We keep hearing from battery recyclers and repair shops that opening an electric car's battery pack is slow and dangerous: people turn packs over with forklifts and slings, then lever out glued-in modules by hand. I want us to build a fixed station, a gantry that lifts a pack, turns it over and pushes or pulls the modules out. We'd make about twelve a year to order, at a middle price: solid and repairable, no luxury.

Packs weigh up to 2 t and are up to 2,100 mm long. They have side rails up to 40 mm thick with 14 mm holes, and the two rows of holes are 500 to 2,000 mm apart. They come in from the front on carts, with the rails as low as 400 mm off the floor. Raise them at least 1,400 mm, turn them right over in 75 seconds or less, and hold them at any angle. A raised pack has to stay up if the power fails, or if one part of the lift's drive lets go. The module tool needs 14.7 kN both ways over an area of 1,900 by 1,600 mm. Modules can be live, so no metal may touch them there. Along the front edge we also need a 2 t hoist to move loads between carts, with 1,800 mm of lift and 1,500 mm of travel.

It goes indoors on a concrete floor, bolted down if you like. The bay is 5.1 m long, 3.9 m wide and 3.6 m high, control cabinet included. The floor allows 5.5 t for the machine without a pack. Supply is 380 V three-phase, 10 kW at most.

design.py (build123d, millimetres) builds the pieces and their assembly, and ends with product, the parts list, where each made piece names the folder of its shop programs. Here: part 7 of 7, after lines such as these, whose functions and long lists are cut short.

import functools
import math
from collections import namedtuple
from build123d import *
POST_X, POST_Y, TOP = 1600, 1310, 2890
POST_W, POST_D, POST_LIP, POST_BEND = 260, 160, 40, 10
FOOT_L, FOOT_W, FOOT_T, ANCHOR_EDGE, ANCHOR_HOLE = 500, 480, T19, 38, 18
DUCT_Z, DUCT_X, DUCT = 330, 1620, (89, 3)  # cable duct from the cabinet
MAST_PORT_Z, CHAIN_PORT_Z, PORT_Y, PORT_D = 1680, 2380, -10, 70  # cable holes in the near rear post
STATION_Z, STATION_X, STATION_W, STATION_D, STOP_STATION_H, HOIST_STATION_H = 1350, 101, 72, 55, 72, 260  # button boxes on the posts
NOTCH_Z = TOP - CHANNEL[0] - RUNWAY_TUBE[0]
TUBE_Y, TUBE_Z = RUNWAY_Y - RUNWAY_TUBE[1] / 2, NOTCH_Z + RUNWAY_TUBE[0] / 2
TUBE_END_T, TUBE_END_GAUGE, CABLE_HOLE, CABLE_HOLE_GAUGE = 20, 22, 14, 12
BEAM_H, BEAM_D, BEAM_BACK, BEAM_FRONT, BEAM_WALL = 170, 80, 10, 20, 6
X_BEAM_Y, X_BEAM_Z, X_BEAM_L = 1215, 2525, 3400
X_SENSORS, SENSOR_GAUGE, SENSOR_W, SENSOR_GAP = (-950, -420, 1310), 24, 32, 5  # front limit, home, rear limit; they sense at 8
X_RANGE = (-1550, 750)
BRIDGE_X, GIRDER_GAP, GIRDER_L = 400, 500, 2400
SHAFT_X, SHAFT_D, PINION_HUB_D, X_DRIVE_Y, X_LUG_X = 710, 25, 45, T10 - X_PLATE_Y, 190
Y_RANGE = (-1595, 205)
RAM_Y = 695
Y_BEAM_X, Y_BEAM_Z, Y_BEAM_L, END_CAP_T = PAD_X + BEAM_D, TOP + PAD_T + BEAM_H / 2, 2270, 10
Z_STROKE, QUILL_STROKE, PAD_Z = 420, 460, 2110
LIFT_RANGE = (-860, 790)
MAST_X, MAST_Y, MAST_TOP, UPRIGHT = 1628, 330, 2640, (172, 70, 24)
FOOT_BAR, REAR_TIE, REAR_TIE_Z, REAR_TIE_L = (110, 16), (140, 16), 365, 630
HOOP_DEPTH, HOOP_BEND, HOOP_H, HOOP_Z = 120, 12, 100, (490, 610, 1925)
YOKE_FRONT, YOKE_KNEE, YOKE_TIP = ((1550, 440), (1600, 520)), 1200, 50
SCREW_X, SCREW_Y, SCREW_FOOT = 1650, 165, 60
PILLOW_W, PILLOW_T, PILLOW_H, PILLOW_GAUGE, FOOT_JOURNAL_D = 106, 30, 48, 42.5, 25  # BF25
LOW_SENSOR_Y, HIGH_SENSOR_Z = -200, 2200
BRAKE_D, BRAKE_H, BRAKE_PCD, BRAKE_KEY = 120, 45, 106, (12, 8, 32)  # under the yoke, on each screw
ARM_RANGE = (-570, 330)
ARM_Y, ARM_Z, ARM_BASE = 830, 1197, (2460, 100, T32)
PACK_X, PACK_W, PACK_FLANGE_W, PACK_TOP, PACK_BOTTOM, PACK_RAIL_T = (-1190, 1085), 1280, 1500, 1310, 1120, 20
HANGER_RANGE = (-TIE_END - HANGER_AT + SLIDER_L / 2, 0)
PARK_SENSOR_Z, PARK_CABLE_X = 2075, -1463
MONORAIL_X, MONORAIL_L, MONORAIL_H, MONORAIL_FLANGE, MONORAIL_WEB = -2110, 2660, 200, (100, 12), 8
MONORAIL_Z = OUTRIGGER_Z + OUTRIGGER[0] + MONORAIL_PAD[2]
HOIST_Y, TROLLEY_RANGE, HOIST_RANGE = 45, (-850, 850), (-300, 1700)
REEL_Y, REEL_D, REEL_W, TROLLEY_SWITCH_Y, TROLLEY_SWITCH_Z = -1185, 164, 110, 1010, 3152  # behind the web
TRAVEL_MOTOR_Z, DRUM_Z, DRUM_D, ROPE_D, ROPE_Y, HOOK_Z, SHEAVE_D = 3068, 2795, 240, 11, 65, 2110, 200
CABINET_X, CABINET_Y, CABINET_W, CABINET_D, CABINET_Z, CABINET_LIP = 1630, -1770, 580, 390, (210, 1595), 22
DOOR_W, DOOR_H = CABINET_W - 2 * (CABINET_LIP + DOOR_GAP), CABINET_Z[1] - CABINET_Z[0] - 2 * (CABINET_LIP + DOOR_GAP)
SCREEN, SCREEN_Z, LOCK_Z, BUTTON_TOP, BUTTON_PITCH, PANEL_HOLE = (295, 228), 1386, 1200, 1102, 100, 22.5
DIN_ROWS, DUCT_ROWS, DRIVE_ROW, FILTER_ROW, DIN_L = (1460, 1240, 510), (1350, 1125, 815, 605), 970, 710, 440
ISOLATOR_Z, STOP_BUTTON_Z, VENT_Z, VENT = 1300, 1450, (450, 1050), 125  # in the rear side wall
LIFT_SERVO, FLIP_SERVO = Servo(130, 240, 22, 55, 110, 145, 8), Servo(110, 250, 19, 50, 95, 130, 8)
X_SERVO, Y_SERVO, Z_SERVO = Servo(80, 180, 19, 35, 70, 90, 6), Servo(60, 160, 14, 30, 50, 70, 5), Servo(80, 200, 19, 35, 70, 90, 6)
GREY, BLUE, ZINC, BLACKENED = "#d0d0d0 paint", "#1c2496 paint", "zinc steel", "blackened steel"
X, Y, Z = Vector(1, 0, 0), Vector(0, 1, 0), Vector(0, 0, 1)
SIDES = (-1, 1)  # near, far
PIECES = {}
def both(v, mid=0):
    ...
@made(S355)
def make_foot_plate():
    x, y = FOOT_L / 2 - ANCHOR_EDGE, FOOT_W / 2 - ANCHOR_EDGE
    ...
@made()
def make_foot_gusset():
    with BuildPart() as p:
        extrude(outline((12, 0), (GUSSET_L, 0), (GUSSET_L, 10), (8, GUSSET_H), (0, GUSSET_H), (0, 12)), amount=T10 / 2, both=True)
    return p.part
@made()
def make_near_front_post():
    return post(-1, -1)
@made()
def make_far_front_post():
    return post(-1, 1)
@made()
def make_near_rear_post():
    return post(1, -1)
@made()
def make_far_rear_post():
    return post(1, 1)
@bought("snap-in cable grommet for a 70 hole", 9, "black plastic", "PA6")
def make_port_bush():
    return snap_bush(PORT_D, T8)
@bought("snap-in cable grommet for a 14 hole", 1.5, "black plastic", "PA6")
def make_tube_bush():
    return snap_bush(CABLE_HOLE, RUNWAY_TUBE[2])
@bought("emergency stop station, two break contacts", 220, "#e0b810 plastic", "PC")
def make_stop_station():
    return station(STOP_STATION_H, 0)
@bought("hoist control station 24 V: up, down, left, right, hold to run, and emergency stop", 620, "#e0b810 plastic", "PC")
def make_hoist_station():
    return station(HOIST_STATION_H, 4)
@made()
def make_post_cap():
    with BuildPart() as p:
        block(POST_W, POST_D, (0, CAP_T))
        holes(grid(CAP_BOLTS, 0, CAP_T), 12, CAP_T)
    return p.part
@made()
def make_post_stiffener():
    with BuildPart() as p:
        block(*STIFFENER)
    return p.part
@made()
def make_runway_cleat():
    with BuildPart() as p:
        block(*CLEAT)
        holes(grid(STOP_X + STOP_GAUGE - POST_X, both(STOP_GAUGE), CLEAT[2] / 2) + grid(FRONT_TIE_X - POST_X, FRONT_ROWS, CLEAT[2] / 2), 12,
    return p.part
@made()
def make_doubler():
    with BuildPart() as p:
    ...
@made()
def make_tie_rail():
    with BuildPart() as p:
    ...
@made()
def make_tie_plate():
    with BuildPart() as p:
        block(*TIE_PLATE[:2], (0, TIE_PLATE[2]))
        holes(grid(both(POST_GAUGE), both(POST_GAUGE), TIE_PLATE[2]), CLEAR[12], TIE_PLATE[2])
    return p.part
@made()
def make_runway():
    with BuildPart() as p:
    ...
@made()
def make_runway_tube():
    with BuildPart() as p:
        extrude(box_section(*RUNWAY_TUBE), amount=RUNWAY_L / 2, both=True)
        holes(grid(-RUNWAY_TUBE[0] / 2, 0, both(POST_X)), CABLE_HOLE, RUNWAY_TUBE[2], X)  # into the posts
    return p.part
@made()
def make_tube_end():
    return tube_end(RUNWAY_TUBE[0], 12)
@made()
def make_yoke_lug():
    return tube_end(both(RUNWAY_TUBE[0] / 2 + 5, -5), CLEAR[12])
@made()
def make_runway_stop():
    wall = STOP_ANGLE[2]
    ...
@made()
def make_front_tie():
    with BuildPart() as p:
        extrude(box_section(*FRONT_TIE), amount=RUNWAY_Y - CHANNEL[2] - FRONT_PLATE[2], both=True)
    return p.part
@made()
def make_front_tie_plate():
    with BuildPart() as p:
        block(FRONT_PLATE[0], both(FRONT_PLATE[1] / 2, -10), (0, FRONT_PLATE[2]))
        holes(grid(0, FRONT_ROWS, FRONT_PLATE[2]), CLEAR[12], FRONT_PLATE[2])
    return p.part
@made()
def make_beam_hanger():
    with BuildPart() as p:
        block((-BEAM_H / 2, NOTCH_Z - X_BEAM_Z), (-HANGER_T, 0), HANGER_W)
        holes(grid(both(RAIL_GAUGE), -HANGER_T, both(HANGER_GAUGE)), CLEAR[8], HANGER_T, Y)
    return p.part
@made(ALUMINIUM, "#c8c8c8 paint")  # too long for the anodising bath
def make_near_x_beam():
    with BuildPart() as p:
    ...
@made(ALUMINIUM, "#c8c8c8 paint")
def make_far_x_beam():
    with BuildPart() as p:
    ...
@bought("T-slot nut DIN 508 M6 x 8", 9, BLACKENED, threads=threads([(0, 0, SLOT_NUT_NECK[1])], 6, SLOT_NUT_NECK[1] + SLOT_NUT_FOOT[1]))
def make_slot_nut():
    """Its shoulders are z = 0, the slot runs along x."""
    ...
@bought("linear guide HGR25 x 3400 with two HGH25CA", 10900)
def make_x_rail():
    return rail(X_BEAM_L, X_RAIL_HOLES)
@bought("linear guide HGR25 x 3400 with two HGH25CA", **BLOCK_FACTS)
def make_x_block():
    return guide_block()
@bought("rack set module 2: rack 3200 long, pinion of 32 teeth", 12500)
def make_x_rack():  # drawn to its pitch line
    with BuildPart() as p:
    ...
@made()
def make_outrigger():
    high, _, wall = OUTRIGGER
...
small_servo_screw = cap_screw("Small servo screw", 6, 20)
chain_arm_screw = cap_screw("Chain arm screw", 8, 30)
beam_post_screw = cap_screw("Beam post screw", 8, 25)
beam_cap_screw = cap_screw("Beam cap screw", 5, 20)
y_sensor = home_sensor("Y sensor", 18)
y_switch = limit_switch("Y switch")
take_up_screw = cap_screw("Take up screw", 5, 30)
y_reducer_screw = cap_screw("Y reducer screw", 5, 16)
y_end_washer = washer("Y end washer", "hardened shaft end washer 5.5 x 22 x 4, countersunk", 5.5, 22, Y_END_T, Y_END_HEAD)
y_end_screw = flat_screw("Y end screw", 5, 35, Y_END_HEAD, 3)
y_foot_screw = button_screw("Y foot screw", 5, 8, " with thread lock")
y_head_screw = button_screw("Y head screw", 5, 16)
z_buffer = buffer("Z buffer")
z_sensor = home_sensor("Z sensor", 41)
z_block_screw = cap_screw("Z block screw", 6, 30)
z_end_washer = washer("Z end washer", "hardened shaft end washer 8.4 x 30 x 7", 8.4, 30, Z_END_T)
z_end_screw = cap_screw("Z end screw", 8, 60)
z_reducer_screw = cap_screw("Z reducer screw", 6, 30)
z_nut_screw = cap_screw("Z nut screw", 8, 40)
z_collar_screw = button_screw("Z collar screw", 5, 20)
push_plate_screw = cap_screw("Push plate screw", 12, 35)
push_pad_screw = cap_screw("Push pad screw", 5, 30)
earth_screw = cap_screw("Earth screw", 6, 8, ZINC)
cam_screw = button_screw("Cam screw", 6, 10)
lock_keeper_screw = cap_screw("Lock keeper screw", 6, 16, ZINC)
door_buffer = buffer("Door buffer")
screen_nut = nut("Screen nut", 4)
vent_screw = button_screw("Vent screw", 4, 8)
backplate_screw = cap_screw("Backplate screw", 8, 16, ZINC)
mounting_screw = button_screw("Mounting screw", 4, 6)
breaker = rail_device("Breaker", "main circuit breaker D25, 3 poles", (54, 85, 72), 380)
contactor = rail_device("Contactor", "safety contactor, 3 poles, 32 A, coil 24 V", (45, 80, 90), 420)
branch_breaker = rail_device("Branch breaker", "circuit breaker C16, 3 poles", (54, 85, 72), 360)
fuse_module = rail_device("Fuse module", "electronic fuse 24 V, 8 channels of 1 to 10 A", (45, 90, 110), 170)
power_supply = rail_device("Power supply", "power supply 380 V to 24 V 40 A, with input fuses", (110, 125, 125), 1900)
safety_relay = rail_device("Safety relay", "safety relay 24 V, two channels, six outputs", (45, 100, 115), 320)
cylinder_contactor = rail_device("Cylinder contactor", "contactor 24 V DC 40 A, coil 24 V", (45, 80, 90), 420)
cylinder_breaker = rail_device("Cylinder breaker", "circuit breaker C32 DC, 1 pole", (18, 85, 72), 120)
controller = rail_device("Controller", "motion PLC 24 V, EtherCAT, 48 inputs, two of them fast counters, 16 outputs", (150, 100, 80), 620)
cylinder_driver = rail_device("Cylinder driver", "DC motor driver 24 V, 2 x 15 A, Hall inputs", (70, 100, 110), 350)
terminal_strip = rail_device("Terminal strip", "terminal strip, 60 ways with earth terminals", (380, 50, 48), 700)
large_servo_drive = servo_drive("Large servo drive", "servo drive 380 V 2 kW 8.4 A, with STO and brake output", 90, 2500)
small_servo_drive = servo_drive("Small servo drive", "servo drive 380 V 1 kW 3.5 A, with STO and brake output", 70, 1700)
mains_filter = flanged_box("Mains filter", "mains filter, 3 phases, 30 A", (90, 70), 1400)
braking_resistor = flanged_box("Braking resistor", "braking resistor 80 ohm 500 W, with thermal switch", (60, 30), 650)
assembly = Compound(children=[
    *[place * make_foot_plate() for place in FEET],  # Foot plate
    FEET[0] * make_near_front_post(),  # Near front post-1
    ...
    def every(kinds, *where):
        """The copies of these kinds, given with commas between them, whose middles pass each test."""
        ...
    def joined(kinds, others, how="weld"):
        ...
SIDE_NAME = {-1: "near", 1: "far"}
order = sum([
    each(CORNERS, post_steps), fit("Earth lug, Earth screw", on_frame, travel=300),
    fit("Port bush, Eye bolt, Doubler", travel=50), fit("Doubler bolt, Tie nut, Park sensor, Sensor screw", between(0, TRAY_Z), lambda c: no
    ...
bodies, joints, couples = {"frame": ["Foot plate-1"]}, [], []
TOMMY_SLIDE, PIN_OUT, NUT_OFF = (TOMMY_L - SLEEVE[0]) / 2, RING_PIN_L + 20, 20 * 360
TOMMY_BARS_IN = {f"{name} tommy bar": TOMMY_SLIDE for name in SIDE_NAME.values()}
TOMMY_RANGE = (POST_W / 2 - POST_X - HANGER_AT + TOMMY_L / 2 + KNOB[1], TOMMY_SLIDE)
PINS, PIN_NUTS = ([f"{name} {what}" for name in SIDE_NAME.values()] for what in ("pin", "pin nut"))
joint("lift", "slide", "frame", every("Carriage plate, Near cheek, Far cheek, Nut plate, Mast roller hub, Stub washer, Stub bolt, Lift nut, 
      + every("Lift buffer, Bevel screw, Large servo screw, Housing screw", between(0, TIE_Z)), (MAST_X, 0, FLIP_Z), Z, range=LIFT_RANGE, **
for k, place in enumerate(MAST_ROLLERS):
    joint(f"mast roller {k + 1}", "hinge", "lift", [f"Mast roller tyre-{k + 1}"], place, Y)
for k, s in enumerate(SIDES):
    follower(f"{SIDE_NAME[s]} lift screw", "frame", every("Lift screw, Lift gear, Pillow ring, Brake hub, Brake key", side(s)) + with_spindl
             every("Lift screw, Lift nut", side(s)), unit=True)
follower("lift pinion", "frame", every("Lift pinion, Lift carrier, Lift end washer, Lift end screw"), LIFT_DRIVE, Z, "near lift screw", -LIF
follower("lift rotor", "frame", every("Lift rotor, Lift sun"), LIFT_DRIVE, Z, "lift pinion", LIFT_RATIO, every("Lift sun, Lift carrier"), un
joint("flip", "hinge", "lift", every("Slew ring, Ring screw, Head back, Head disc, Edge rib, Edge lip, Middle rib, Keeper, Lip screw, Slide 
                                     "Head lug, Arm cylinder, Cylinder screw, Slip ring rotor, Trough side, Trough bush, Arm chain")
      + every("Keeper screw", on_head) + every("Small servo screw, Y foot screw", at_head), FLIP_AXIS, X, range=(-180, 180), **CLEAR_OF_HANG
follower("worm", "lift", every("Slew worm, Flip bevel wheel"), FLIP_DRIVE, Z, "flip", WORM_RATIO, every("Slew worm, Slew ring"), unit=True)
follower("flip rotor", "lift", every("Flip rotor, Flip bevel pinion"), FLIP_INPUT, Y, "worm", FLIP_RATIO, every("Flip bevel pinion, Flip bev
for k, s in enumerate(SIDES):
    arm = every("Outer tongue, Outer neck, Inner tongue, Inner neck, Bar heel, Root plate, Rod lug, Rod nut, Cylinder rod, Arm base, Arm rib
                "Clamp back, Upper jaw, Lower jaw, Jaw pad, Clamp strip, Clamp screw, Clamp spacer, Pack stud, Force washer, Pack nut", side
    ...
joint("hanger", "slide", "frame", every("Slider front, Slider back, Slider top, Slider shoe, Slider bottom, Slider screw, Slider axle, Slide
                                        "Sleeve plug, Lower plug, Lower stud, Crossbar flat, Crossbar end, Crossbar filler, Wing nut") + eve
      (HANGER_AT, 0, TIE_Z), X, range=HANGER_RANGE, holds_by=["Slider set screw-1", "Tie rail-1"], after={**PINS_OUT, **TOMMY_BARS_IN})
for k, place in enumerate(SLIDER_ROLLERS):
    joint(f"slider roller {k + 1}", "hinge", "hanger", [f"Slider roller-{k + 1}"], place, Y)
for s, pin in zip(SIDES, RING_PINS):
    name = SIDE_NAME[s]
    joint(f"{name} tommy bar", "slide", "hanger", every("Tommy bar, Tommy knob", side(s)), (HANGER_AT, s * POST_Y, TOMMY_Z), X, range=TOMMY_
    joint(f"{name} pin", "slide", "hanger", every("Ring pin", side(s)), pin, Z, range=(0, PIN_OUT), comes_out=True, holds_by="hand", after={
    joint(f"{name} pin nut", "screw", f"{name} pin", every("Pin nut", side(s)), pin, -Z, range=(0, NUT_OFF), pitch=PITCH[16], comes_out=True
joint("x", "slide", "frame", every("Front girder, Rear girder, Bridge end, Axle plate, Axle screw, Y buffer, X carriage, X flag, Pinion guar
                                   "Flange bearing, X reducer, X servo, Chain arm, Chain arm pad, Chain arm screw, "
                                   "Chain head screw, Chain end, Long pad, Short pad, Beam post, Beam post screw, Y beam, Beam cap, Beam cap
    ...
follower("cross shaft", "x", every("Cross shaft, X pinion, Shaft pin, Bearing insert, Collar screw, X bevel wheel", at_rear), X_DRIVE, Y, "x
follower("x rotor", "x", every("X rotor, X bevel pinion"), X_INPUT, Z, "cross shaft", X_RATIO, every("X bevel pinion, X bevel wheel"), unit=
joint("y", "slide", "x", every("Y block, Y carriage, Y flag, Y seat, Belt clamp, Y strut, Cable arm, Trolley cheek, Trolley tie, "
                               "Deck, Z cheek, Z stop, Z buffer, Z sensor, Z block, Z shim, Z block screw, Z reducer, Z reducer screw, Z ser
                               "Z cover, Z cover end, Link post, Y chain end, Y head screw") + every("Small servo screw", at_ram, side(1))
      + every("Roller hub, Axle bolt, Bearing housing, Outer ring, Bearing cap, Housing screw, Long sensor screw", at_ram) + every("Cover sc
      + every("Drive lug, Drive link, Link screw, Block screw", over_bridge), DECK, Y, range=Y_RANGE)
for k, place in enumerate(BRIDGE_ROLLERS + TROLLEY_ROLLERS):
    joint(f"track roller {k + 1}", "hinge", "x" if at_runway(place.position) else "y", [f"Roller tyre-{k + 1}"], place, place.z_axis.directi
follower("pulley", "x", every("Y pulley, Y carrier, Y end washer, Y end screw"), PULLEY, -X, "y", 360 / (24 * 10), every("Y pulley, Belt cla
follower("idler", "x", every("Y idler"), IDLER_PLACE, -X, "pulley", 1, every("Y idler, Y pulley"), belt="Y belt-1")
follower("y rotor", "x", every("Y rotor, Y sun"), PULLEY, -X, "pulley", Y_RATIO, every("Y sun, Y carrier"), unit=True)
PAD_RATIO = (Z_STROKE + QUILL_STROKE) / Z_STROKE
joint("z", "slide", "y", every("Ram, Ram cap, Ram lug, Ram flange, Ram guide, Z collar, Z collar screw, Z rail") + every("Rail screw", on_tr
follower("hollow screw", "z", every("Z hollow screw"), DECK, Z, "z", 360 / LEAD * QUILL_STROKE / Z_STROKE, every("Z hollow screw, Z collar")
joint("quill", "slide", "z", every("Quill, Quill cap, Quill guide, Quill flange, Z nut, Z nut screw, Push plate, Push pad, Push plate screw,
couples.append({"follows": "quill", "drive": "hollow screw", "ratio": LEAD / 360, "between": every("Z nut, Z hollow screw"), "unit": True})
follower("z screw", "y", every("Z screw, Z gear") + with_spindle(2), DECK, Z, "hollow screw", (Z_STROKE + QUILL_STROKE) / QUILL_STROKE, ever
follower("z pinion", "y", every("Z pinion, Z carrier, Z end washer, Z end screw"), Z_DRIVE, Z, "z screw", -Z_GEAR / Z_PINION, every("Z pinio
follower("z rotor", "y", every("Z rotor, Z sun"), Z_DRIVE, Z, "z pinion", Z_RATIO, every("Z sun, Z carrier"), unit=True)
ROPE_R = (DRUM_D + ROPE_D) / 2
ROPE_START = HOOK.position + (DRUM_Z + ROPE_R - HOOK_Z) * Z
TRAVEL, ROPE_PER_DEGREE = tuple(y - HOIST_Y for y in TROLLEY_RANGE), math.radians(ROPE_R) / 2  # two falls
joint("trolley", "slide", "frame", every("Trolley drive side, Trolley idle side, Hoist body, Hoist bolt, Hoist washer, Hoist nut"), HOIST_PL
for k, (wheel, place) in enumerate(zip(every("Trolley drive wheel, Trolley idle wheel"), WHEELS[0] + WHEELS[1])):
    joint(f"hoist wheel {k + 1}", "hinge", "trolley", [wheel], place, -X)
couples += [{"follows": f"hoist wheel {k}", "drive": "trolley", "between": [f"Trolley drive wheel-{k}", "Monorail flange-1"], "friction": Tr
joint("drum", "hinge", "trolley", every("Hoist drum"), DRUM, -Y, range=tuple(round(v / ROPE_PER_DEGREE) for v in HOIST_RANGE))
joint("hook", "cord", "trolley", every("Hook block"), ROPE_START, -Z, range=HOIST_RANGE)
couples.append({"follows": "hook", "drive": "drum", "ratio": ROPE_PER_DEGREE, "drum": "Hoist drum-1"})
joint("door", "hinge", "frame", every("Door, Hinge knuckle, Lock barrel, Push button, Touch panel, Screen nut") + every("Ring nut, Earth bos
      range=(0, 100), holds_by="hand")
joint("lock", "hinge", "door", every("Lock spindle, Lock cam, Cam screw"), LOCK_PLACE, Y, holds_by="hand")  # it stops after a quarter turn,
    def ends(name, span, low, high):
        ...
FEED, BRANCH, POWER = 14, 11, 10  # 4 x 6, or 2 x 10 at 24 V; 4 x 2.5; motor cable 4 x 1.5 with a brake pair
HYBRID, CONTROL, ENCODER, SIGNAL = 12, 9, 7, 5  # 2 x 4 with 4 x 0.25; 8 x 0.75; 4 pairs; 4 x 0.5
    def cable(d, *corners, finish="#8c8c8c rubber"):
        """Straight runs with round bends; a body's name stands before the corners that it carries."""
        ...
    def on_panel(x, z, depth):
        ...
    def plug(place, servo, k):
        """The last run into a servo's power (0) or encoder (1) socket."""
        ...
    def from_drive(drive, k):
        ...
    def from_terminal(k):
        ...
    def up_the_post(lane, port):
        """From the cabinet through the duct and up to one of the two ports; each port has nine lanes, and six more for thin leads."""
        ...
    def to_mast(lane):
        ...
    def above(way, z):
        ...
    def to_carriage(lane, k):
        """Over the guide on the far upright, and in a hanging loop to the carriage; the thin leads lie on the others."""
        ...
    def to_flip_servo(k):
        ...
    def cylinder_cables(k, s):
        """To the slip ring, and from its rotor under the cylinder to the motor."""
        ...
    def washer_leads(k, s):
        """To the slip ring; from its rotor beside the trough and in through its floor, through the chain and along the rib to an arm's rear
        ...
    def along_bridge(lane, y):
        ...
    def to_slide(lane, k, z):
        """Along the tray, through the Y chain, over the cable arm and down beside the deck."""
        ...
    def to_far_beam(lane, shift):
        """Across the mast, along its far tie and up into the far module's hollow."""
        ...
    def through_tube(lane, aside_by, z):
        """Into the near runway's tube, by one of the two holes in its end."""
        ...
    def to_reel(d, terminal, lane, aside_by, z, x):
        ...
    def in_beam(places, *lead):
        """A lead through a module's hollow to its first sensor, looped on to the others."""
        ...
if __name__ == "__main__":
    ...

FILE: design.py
    def button_lead(x, y, pole):
        """One of two cores up the inside of the door, in front of the lock's keeper, to the touch panel's inputs."""
        lane, depth, level = (x + math.copysign(BUTTON_PITCH, x)) / 2 + 1.5 * pole, 8 + 5 * (BUTTON_TOP - y) / BUTTON_PITCH, y - 5 * pole
        corners = ((x, level, -42), (x, level, -62), (lane, level, -62), (lane, level, -depth), (lane, SCREEN_Z - (SCREEN[1] - 33) / 2, -depth))
        return cable(2, "door", *[(DOOR * Pos(p)).position for p in corners], finish="red rubber" if pole > 0 else "blue rubber")

    def wire(d, start, first, end, last):
        """Between two fronts (x, z, depth) on the backplate, by the ducts of these numbers."""
        def drop(front, duct):
            x, z, depth = front
            out = max(depth, 60) + 5 * d
            return [on_panel(x, z, depth), on_panel(x, z, out), on_panel(x, DUCT_ROWS[duct], out), on_panel(x, DUCT_ROWS[duct], 30)]

        edge = [on_panel(-DIN_L / 2 - 25, DUCT_ROWS[duct], 30) for duct in (first, last)] if first != last else []
        return cable(d, *drop(start, first), *edge, *drop(end, last)[::-1])

    def from_wall(place, depth, end):
        start = (place * Pos(0, 0, -depth)).position
        x, z, deep = end
        return [start, start - 40 * X, on_panel(x, start.Z - CABINET.position.Z, 220), on_panel(x, z, 220), on_panel(x, z, deep)]

    def earth_lead(k, *way):
        return cable(SIGNAL, *way, *[(EARTHS[k] * Pos(LUG_MOUTH) * Pos(out, 0)).position for out in (45, 0)], finish="#9fb82a rubber")

    def rope_fall(*points):
        return {"d": ROPE_D, "finish": BLUE, "through": [[body, list(spot), list(way)] for body, spot, way in points]}

    breaker, supply, relay = (BREAKER_X, DIN_ROWS[0] - 25, 72), (SUPPLY_X, DIN_ROWS[0] - 40, 125), (RELAY_X, DIN_ROWS[1], 115)
    plc, driver, strip, mains = (PLC_X, DIN_ROWS[1] - 30, 80), (DRIVER_X, DIN_ROWS[1] - 30, 110), (140, DIN_ROWS[2], 48), (FILTER_X, FILTER_ROW, 70)
    contacts, drum_axis, sheave = [(x, DIN_ROWS[0] - 25, 90) for x in CONTACTOR_X], ROPE_START - ROPE_R * Z, SHEAVE_D / 2 - 16 + ROPE_D / 2
    branches, fuses = [(x, DIN_ROWS[0] - 25, 72) for x in BRANCH_X], (FUSE_X, DIN_ROWS[1] + 30, 110)
    dc_breaker, dc_contact = (DC_BREAKER_X, DIN_ROWS[1] + 25, 72), (DC_CONTACTOR_X, DIN_ROWS[1] + 25, 90)
    box_x, hollow, behind_yoke = MONORAIL_X + 210, X_BEAM_Z - BEAM_H / 2 + 15, YOKE_TIP_X + YOKE_TIP + 35
    rear, beam_y = POST_X + POST_W / 2 + 45, X_BEAM_Y - BEAM_D / 2
    foot_x, foot_top, over_bar = SCREW_X + 32, PILLOW_Z + PILLOW_T / 2, FOOT_T + FOOT_BAR[0] + 16
    # 380 V, 3 phases, 25 A, in 6 mm2: mains lead, isolator, main breaker, two contactors in series, filter, then three C16 breakers. From these, in 2.5 mm2: the lift (6 A)
    #   and flip (5.5 A) drives; the Z (3 A), X (2.5 A) and Y (1.5 A) drives; and, by the terminal strip and the reel, the hoist's contactor box (8.5 A), which runs only
    #   while lift and flip stand.
    # Earth: the mains' core ends on the strip's earth terminals, on the zinc-plated backplate; from there leads go to the door, the cabinet and the frame, and a core to each motor.
    # 24 V, 40 A, in 10 mm2, from the power supply behind the main breaker. Through the C32 breaker and its contactor: the cylinder driver, and from it in 4 mm2 two cylinders
    #   (8.5 A each, 13 at their peak; 1.1 V is lost). Through the fuse module: PLC, touch panel, buttons, safety relay, fan, sensors, the drives' logic, five motor brakes
    #   (1 A each) and two screw brakes (1.3 A each).
    # Each servo has a power and brake cable and an encoder cable from its own drive, which releases the brake; the braking resistor hangs on the lift drive. The Hall encoders
    #   hang on the cylinder driver, the twenty buttons on the touch panel. The PLC reads the fourteen sensors and switches, the lift screws' two sensor bearings, the four force washers and the hoist's station;
    #   it releases the screw brakes, and closes the hoist's four contactors by the control cable, in series with the hook's limit switches.
    # All that goes to the head passes the slip ring: for each cylinder two 20 A rings, and four 2 A rings for its Hall encoder; for each arm four 2 A rings, which feed and read
    #   its two force washers by a chain-grade lead.
    # Interlocks: the Z drive's torque limit allows 14.7 kN while the prop switch sees the hanger under the arms' tips, and 3 kN otherwise. Lift and flip run only while the park
    #   sensor sees the hanger. A loaded head flips only while all four force washers report tight nuts; with any of them tight, the arms move only together, and only when level.
    #   While the lift runs, its motor stops and its brake and both screw brakes close as soon as a sensor bearing no longer follows the motor's encoder.
    #   The PLC counts the turns of loaded arms, and refuses packs when an inspection is due, and every pack until the arms' life in turns is entered.
    # Four stop buttons in series, on the cabinet, both far posts and the hoist's station, open the safety relay: all three contactors drop, the drives' STO inputs open
    #   and every brake closes.
    cables = [
        cable(16, (GLAND * Pos(0, 0, CABINET_Z[0] - 8)).position + 250 * X + 550 * Y, (GLAND * Pos(0, 0, CABINET_Z[0] - 8)).position, (GLAND * Pos(0, 0, -80)).position,
              on_panel(SIDE_WALL - 85, 600, 250), on_panel(SIDE_WALL - 85, ISOLATOR_Z, 250), (ISOLATOR * Pos(0, 0, -42)).position),
        cable(FEED, *from_wall(ISOLATOR, 42, (BREAKER_X, DIN_ROWS[0] + 25, 72))), cable(SIGNAL, *from_wall(STOP_BUTTON, 42, (RELAY_X, DIN_ROWS[1] + 30, 115))),
        cable(SIGNAL, *from_wall(VENTS[0] * Pos(0, VENT / 2 - 5), 55, (170, DIN_ROWS[2], 48))),
        wire(FEED, breaker, 0, contacts[0], 0), wire(FEED, contacts[0], 0, contacts[1], 0), wire(FEED, contacts[1], 0, mains, 2), wire(BRANCH, branches[2], 0, strip, 3),
        *[wire(FEED, mains, 2, branch, 0) for branch in branches], *[wire(BRANCH, branches[k > 1], 0, (x, DRIVE_ROW - 60, DRIVE_D), 2) for k, x in enumerate(DRIVES_X)],
        *[wire(SIGNAL, source, 1, (x + shift, DRIVE_ROW + 60, DRIVE_D), 1) for source, shift in ((plc, 15), (relay, 0), ((FUSE_X, DIN_ROWS[1] - 30, 110), -15)) for x in DRIVES_X],
        wire(POWER, (DRIVES_X[0] - 20, DRIVE_ROW - 60, DRIVE_D), 2, (RESISTOR_X, FILTER_ROW, 30), 2), wire(FEED, breaker, 0, supply, 0),
        *[wire(FEED, start, 0, end, 0) for start, end in (((SUPPLY_X + 35, *supply[1:]), fuses), (supply, dc_breaker), (dc_breaker, dc_contact), (dc_contact, (DRIVER_X, DIN_ROWS[1] + 30, 110)))],
        *[wire(SIGNAL, fuses, 0, end, 0) for end in (relay, (PLC_X, DIN_ROWS[1] + 30, 80))], *[wire(SIGNAL, relay, 0, contact, 0) for contact in (*contacts, dc_contact)],
        wire(SIGNAL, plc, 1, driver, 1), wire(SIGNAL, relay, 1, strip, 3), wire(CONTROL, plc, 1, strip, 3), wire(ENCODER, fuses, 0, strip, 3), wire(FEED, driver, 1, strip, 3),
        earth_lead(0, *from_terminal(12), on_panel(DOOR_W / 2 - 60, BACKPLATE_ROWS[0], 200), "door"), earth_lead(1, *from_terminal(14), on_panel(SIDE_WALL - 50, BACKPLATE_ROWS[0], 290)),
        earth_lead(2, *from_terminal(10), (DUCT_X, CABINET_Y + 70, DUCT_Z + 28), (DUCT_X, -POST_Y - 30, DUCT_Z + 28)),
        cable(ENCODER, on_panel(PLC_X + 50, DIN_ROWS[1], 80), on_panel(PLC_X + 50, DIN_ROWS[1], 190), on_panel(SIDE_WALL - 60, DIN_ROWS[1], 190), "door",
              *[(DOOR * Pos(p)).position for p in ((SIDE_WALL - 60, DIN_ROWS[1], -85), (100, SCREEN_Z, -85), (100, SCREEN_Z, -42))]),
        *[button_lead(x, y, pole) for x, y, _ in BUTTONS for pole in SIDES],
        *[cable(d, *from_drive(0, k), *above(to_mast(k), plug(LIFT_SERVO_PLACE, LIFT_SERVO, k)[0].Z), (plug(LIFT_SERVO_PLACE, LIFT_SERVO, k)[0] - 110 * Y), *plug(LIFT_SERVO_PLACE, LIFT_SERVO, k))
          for k, d in enumerate((POWER, ENCODER))],
        *[cable(d, *from_drive(1, k), *to_carriage(2 + k, k), *to_flip_servo(k)) for k, d in enumerate((POWER, ENCODER))],
        *[lead for k, s in enumerate(SIDES) for lead in cylinder_cables(k, s)],
        *[lead for k, s in enumerate(SIDES) for lead in washer_leads(k, s)],
        cable(SIGNAL, *from_terminal(-1), *above(to_mast(9), BRAKE_Z), (SCREW_X + BRAKE_D / 2, -SCREW_Y, BRAKE_Z)), cable(SIGNAL, *[(SCREW_X, y, BRAKE_Z) for y in both(SCREW_Y - BRAKE_D / 2)]),
        cable(SIGNAL, *from_terminal(2.5), *above(to_mast(14), over_bar), *[(foot_x, 26 - SCREW_Y, z) for z in (over_bar, foot_top)]),
        cable(SIGNAL, *[(foot_x, y, z) for y, z in ((40 - SCREW_Y, foot_top), (40 - SCREW_Y, over_bar), (SCREW_Y - 40, over_bar), (SCREW_Y - 40, foot_top))]),
        cable(SIGNAL, *from_terminal(2), *above(to_mast(6), HOOP_Z[0] + 80), *[(LOW_SENSOR * Pos(0, y, 50)).position for y in (50, 11)]),
        cable(SIGNAL, *from_terminal(3), *above(to_mast(7), HOOP_Z[2] + 65), (rear, MAST_Y + 15, HOOP_Z[2] + 65), (MAST_X, MAST_Y + 15, HOOP_Z[2] + 65), (MAST_X, MAST_Y + 15, HIGH_SENSOR_Z),
              *[(HIGH_SENSOR * Pos(0, y, 30)).position for y in (50, 11)]),
        *in_beam([PROP_SWITCH], *from_terminal(-4), *to_far_beam(12, -12)),
        cable(SIGNAL, *from_terminal(13), *to_far_beam(13, 12)[:-1], (rear + 12, beam_y + 6, STATION_Z), (POST_X, beam_y + 6, STATION_Z), STOP_STATIONS[1].position),
        cable(SIGNAL, STOP_STATIONS[1].position, (POST_X, beam_y + 20, STATION_Z), *[(rear + 20, beam_y + 6, z) for z in (STATION_Z + 40, hollow)], (PARK_CABLE_X - 2, beam_y + 3, hollow),
              (PARK_CABLE_X - 2, beam_y + 3, hollow - 70), (-POST_X, beam_y, hollow - 90), *[(-POST_X, POST_Y + 40, z) for z in (hollow - 110, STATION_Z)], STOP_STATIONS[0].position),
        cable(SIGNAL, *from_terminal(4), *to_far_beam(8, 0),
              *[(PARK_CABLE_X, y, z) for y, z in ((beam_y, hollow), (beam_y, hollow - 55), (POST_Y - 85, hollow - 95), (POST_Y - 85, PARK_SENSOR_Z + 45))],
              *[(PARK_SENSOR * Pos(x, 0, 20)).position for x in (-85, -SENSOR_W / 2)]),
        *[cable(d, *from_drive(2, k), *along_bridge(k, plug(X_INPUT, X_SERVO, k)[0].Y), (SHAFT_X + 103 + 12 * (1 - k), plug(X_INPUT, X_SERVO, k)[0].Y, TOP), *plug(X_INPUT, X_SERVO, k))
          for k, d in enumerate((POWER, ENCODER))],
        *[cable(d, *from_drive(3, k), *along_bridge(5 + k, 12 * k - GIRDER_L / 2 - 15), (plug(Y_SERVO_PLACE, Y_SERVO, k)[0].X, 12 * k - GIRDER_L / 2 - 15, TOP + 40), *plug(Y_SERVO_PLACE, Y_SERVO, k))
          for k, d in enumerate((POWER, ENCODER))],
        *[cable(d, *from_drive(4, k), *to_slide(2 + k, k, plug(Z_SERVO_PLACE, Z_SERVO, k)[1].Z), plug(Z_SERVO_PLACE, Z_SERVO, k)[1]) for k, d in enumerate((POWER, ENCODER))],
        cable(SIGNAL, *from_terminal(5), *to_slide(4, 2, Z_SENSOR_Z), *[(BRIDGE_X + x, RAM_Y + 135, Z_SENSOR_Z) for x in (-60, 150)],
              *[(Z_HOME * Pos(x, 0, 20)).position for x in (-60, -SENSOR_W / 2)]),
        *in_beam([Y_HOMES[0], Y_LIMITS[0], Y_HOMES[1], Y_LIMITS[1]], *from_terminal(6), *along_bridge(3.5, Y_PORT), (Y_BEAM_X + 50, Y_PORT, Y_BEAM_Z + BEAM_H / 2 - 15), (Y_BEAM_X - BEAM_D / 2, Y_PORT, Y_BEAM_Z + BEAM_H / 2 - 15)),
        *in_beam(X_HOMES[::-1], *from_terminal(7), *up_the_post(7, CHAIN_PORT_Z), (rear, -beam_y, CHAIN_PORT_Z), (rear, -beam_y, hollow)),
        to_reel(BRANCH, 8, 8, 0, TUBE_Z + CABLE_HOLE_GAUGE, MONORAIL_X + 70), to_reel(CONTROL, 9, 9, -3.5, TUBE_Z - CABLE_HOLE_GAUGE, MONORAIL_X + 95),
        cable(ENCODER, *from_terminal(11), *through_tube(11, 4.5, TUBE_Z - CABLE_HOLE_GAUGE), (-POST_X + 9, -TUBE_Y, TUBE_Z + 10), (-POST_X, -TUBE_Y, NOTCH_Z + 10), (-POST_X, -TUBE_Y, STATION_Z),
              *[(HOIST_STATION * Pos(26, 0, z)).position for z in (-40, 0)]),
        cable(FEED, (MONORAIL_X + 100, REEL_Y + REEL_D / 2, REEL.position.Z), "trolley", (MONORAIL_X + 100, HOIST_Y - 230, TRAVEL_MOTOR_Z), *[(box_x, HOIST_Y - y, TRAVEL_MOTOR_Z) for y in (170, 85)]),
        *[cable(SIGNAL, *[(MONORAIL_X + 22, y, TROLLEY_SWITCH_Z) for y in span]) for span in ((REEL_Y + 54, -TROLLEY_SWITCH_Y - SENSOR_W / 2), both(TROLLEY_SWITCH_Y - SENSOR_W / 2))],
        cable(HYBRID, "trolley", (box_x, HOIST_Y, TRAVEL_MOTOR_Z - 85), (box_x, HOIST_Y, DRUM_Z), (MONORAIL_X + 150, HOIST_Y, DRUM_Z)),
        cable(POWER, "trolley", (box_x - 60, HOIST_Y + 85, TRAVEL_MOTOR_Z), *[(x, HOIST_Y + 235, z) for x, z in ((box_x - 60, TRAVEL_MOTOR_Z), (box_x - 60, MONORAIL_Z - 25),
              (MONORAIL_X - 150, MONORAIL_Z - 25), (MONORAIL_X - 150, TRAVEL_MOTOR_Z))], (MONORAIL_X - 150, HOIST_Y + 105, TRAVEL_MOTOR_Z)),
        rope_fall(("trolley", ROPE_START, -X), ("trolley", drum_axis - ROPE_R * X, -Z), ("hook", HOOK.position - sheave * X, -Z)),
        rope_fall(("trolley", drum_axis + ROPE_R * X - 83 * Z, -Z), ("hook", HOOK.position + sheave * X, -Z)),
    ]
    product = {
        "name": "Battery pack flipping and dismantling gantry, 2 t",
        "yearly": 12,

        "pieces": PIECES,
        "bodies": bodies,
        "joins": [  # MAG fillet welds, preheated on the tempered plate; TIG on the covers and the cabinet
            *joined("Near front post, Far front post, Near rear post, Far rear post", "Foot plate, Foot gusset, Post cap, Post stiffener, Runway cleat, Tie seat"),
            *joined("Foot gusset", "Foot plate, Mast base, Near upright, Far upright"), *joined("Tie plate", "Tie rail"), *joined("Runway tube", "Runway, Beam hanger, Tube end"), *joined("Yoke", "Yoke lug"),
            *joined("Front tie", "Front tie plate"), *joined("Knee brace", "Outrigger, Brace plate"),
            *joined("Monorail web", "Monorail flange, Monorail end, Trolley stop"), *joined("Monorail flange", "Monorail end, Monorail pad"),
            *joined("Guard upright", "Guard arm, Guard knee, Guard rail"), *joined("Guard arm", "Guard knee, Lower guard foot, Upper guard foot"),
            *joined("Tray post", "Tray arm, Tray knee"), *joined("Tray arm", "Tray knee"),
            *joined("Near upright, Far upright", "Mast base, Foot bar, Rear tie, Hoop, Strap, Mast lug, Mast flange, Guide arm, Tie saddle"), *joined("Foot bar", "Mast base"),
            *joined("Lift cover, Z cover", "Lift cover end, Z cover end"), *joined("Carriage plate", "Near cheek, Far cheek, Nut plate"), *joined("Near cheek, Far cheek", "Nut plate"),
            *joined("Head back", "Head disc, Head lug"),
            # The seams on the slide bars are chamfered and dressed flush; the chamfers are left off
            *joined("Outer neck, Inner neck", "Outer tongue, Inner tongue, Bar heel"),
            *joined("Root plate", "Bar heel, Rod lug, Chain lug, Arm base, Arm rib, Root gusset, Root ear"), *joined("Arm base", "Arm rib, Root gusset"),
            *joined("Clamp back", "Upper jaw, Lower jaw"), *joined("Jaw pad", "Upper jaw", "glue"), *joined("Slider front", "Slider top, Slider shoe, Slider bottom"),
            *joined("Slider top", "Slider shoe, Prop flag"), *joined("Sleeve", "Sleeve plug, Lower plug"),
            *joined("Crossbar flat", "Crossbar end, Crossbar filler"), *joined("Front girder, Rear girder", "Bridge end, Drive lug, Long pad, Short pad, Y tray"),
            *joined("X carriage", "X flag, Pinion guard"), *joined("Y carriage", "Y flag, Link post"), *joined("Short pad", "Beam post"),
            *joined("Trolley cheek", "Deck, Trolley tie"), *joined("Z cheek", "Deck, Z stop"), *joined("Y strut", "Trolley tie, Drive lug"),
            *joined("Cable arm", "Trolley tie"), *joined("Ram", "Ram cap, Ram lug, Ram flange"), *joined("Quill", "Quill cap, Quill flange"), *joined("Shaft pin", "Cross shaft, Crossbar end", "press"),
            *joined("Pillow ring", "Lift screw", "press"),  # a push fit, kept by the support's circlip
            *joined("Cabinet shell", "Cabinet floor, Cabinet roof, Cable duct, Backplate bar, Keeper tab, Hinge bracket"), ["Cabinet shell-1", "Earth boss-2", "weld"],
            *joined("Cabinet floor, Cabinet roof", "Cabinet leg, Cabinet sill"), *joined("Cabinet leg", "Leg tab"),
            *joined("Door", "Hinge knuckle, Earth boss"), *joined("Port bush", "Near rear post", "snap"), *joined("Tube bush", "Runway tube", "snap"),
            *[[*pair, "snap"] for pair in zip(2 * every("Trough bush"), every("Trough side"))],
            *joined("Din rail", "Breaker, Contactor, Branch breaker, Power supply, Fuse module, Safety relay, Controller, Cylinder driver, Cylinder contactor, Cylinder breaker, Terminal strip", "snap"),
        ],
        "joints": joints,
        "stops": [
            *ends("lift", LIFT_RANGE, ["Lift buffer-1", "Mast base-1"], ["Near cheek-1", "Lift buffer-3"]),
            *ends("near arm", ARM_RANGE, *[["Cylinder rod-1", "Arm cylinder-1"]] * 2), *ends("far arm", ARM_RANGE, *[["Cylinder rod-2", "Arm cylinder-2"]] * 2),
            *ends("hanger", HANGER_RANGE, ["Slider front-1", "Tie plate-1"], ["Slider bottom-1", "Slider stop-1"]),
            *[stop for k, name in enumerate(TOMMY_BARS_IN)
              for stop in ends(name, TOMMY_RANGE, *[[f"Tommy knob-{2 * k + 1}", met] for met in (every("Near front post, Far front post")[k], f"Sleeve-{k + 1}")])],
            *ends("x", X_RANGE, ["Roller tyre-1", "X buffer-1"], ["Roller tyre-2", "X buffer-3"]), *ends("y", Y_RANGE, ["Roller tyre-6", "Y buffer-1"], ["Roller tyre-5", "Y buffer-4"]),
            *ends("z", (0, Z_STROKE), ["Ram lug-1", "Z buffer-2"], ["Ram lug-1", "Z buffer-1"]), *ends("quill", (0, QUILL_STROKE), *[["Z nut-1", "Z hollow screw-1"]] * 2),
            *ends("trolley", TRAVEL, ["Trolley idle wheel-1", "Trolley buffer-1"], ["Trolley idle wheel-2", "Trolley buffer-2"]),
            *ends("door", (0, 100), ["Door-1", "Door buffer-1"], ["Door-1", "Cabinet shell-1"]),
        ],
        "couples": couples,
        "slings": [["Cable chain-1", "frame", "x"], ["Y chain-1", "x", "y"], ["Arm chain-1", "flip", "near arm"], ["Arm chain-2", "flip", "far arm"]],
        "drives": [
            {"joint": "lift", "by": every("Lift servo, Lift rotor"), "rated": 60000, "peak": 120000, "speed": 25, "brake": True},
            {"joint": "flip", "by": every("Flip servo, Flip rotor"), "rated": 12600, "peak": 20000, "speed": 3, "brake": True},  # the worm passes 35%
            *[{"joint": f"{SIDE_NAME[s]} arm", "by": [f"Arm cylinder-{k + 1}", f"Cylinder rod-{k + 1}"], "rated": 20000, "peak": 30000, "speed": 2.5, "brake": True} for k, s in enumerate(SIDES)],
            {"joint": "x", "by": every("X servo, X rotor"), "rated": 1350, "peak": 4000, "speed": 200, "brake": True},
            {"joint": "y", "by": every("Y servo, Y rotor"), "rated": 1000, "peak": 2000, "speed": 200, "brake": True},
            {"joint": "z", "by": every("Z servo, Z rotor"), "rated": round(17000 * PAD_RATIO), "peak": round(25000 * PAD_RATIO), "speed": round(20 / PAD_RATIO, 1),
             "brake": True},  # 17 kN, 25 kN and 20 mm/s at the pad
            {"joint": "trolley", "by": ["Trolley drive side-1", "Trolley drive wheel-1"], "rated": 1000, "peak": 2000, "speed": 333, "brake": True},
            {"joint": "drum", "by": every("Hoist body, Hoist drum"), "rated": 1300, "peak": 2200, "speed": 120, "brake": True},
        ],
        "tools": [
            *[{"on": f"Arm base-{k + 1}", "at": [sum(PACK_X) / 2, s * ARM_Y, ARM_Z], "payload_kg": 1000} for k, s in enumerate(SIDES)],  # a 2 t pack on two arms
            {"on": "Push pad-1", "at": [BRIDGE_X, RAM_Y, PAD_Z], "payload_kg": 1500},
            {"on": "Hook block-1", "at": list((HOOK * Pos(0, 0, -300)).position), "payload_kg": 2000},
        ],
        "cables": cables,
        "order": order,
        "show": [
            {"move": {"x": -900, "y": -600}, "seconds": 0.6},
            {"move": {"z": (PAD_Z - PACK_TOP) / PAD_RATIO}, "seconds": 0.8},
            {"move": {"z": 0, **dict.fromkeys(PIN_NUTS, NUT_OFF), **TOMMY_BARS_IN}, "seconds": 0.6},
            {"move": {"x": 0, "y": 0, **dict.fromkeys(PINS, PIN_OUT)}, "seconds": 0.5},
            {"move": {"hanger": HANGER_RANGE[0]}, "seconds": 0.3},
            {"move": dict.fromkeys(PINS, 0), "seconds": 0.2},
            {"move": {"flip": 180, **dict.fromkeys(PIN_NUTS, 0)}, "seconds": 1.8},
            {"move": {"lift": 400, "near arm": 150, "far arm": -150, "trolley": -500}, "seconds": 0.8},
            {"move": {"lift": -500, "near arm": 0, "far arm": 0, "drum": 800}, "seconds": 1.2},
        ],
        "carries": [{"on": every("Arm base"), "newtons": 19620}, {"on": ["Hook block-1"], "newtons": 19620}],
        "spec": {"size": [4630, None, None], "grams": 4600000, "volts": 380, "watts": 10000,
                 "loads": [{"on": "Push pad-1", "newtons": 14700, "way": [0, 0, 1]}]},
        "stands": False,
        "mounted": every("Foot plate, Mast base, Leg tab"),
    }
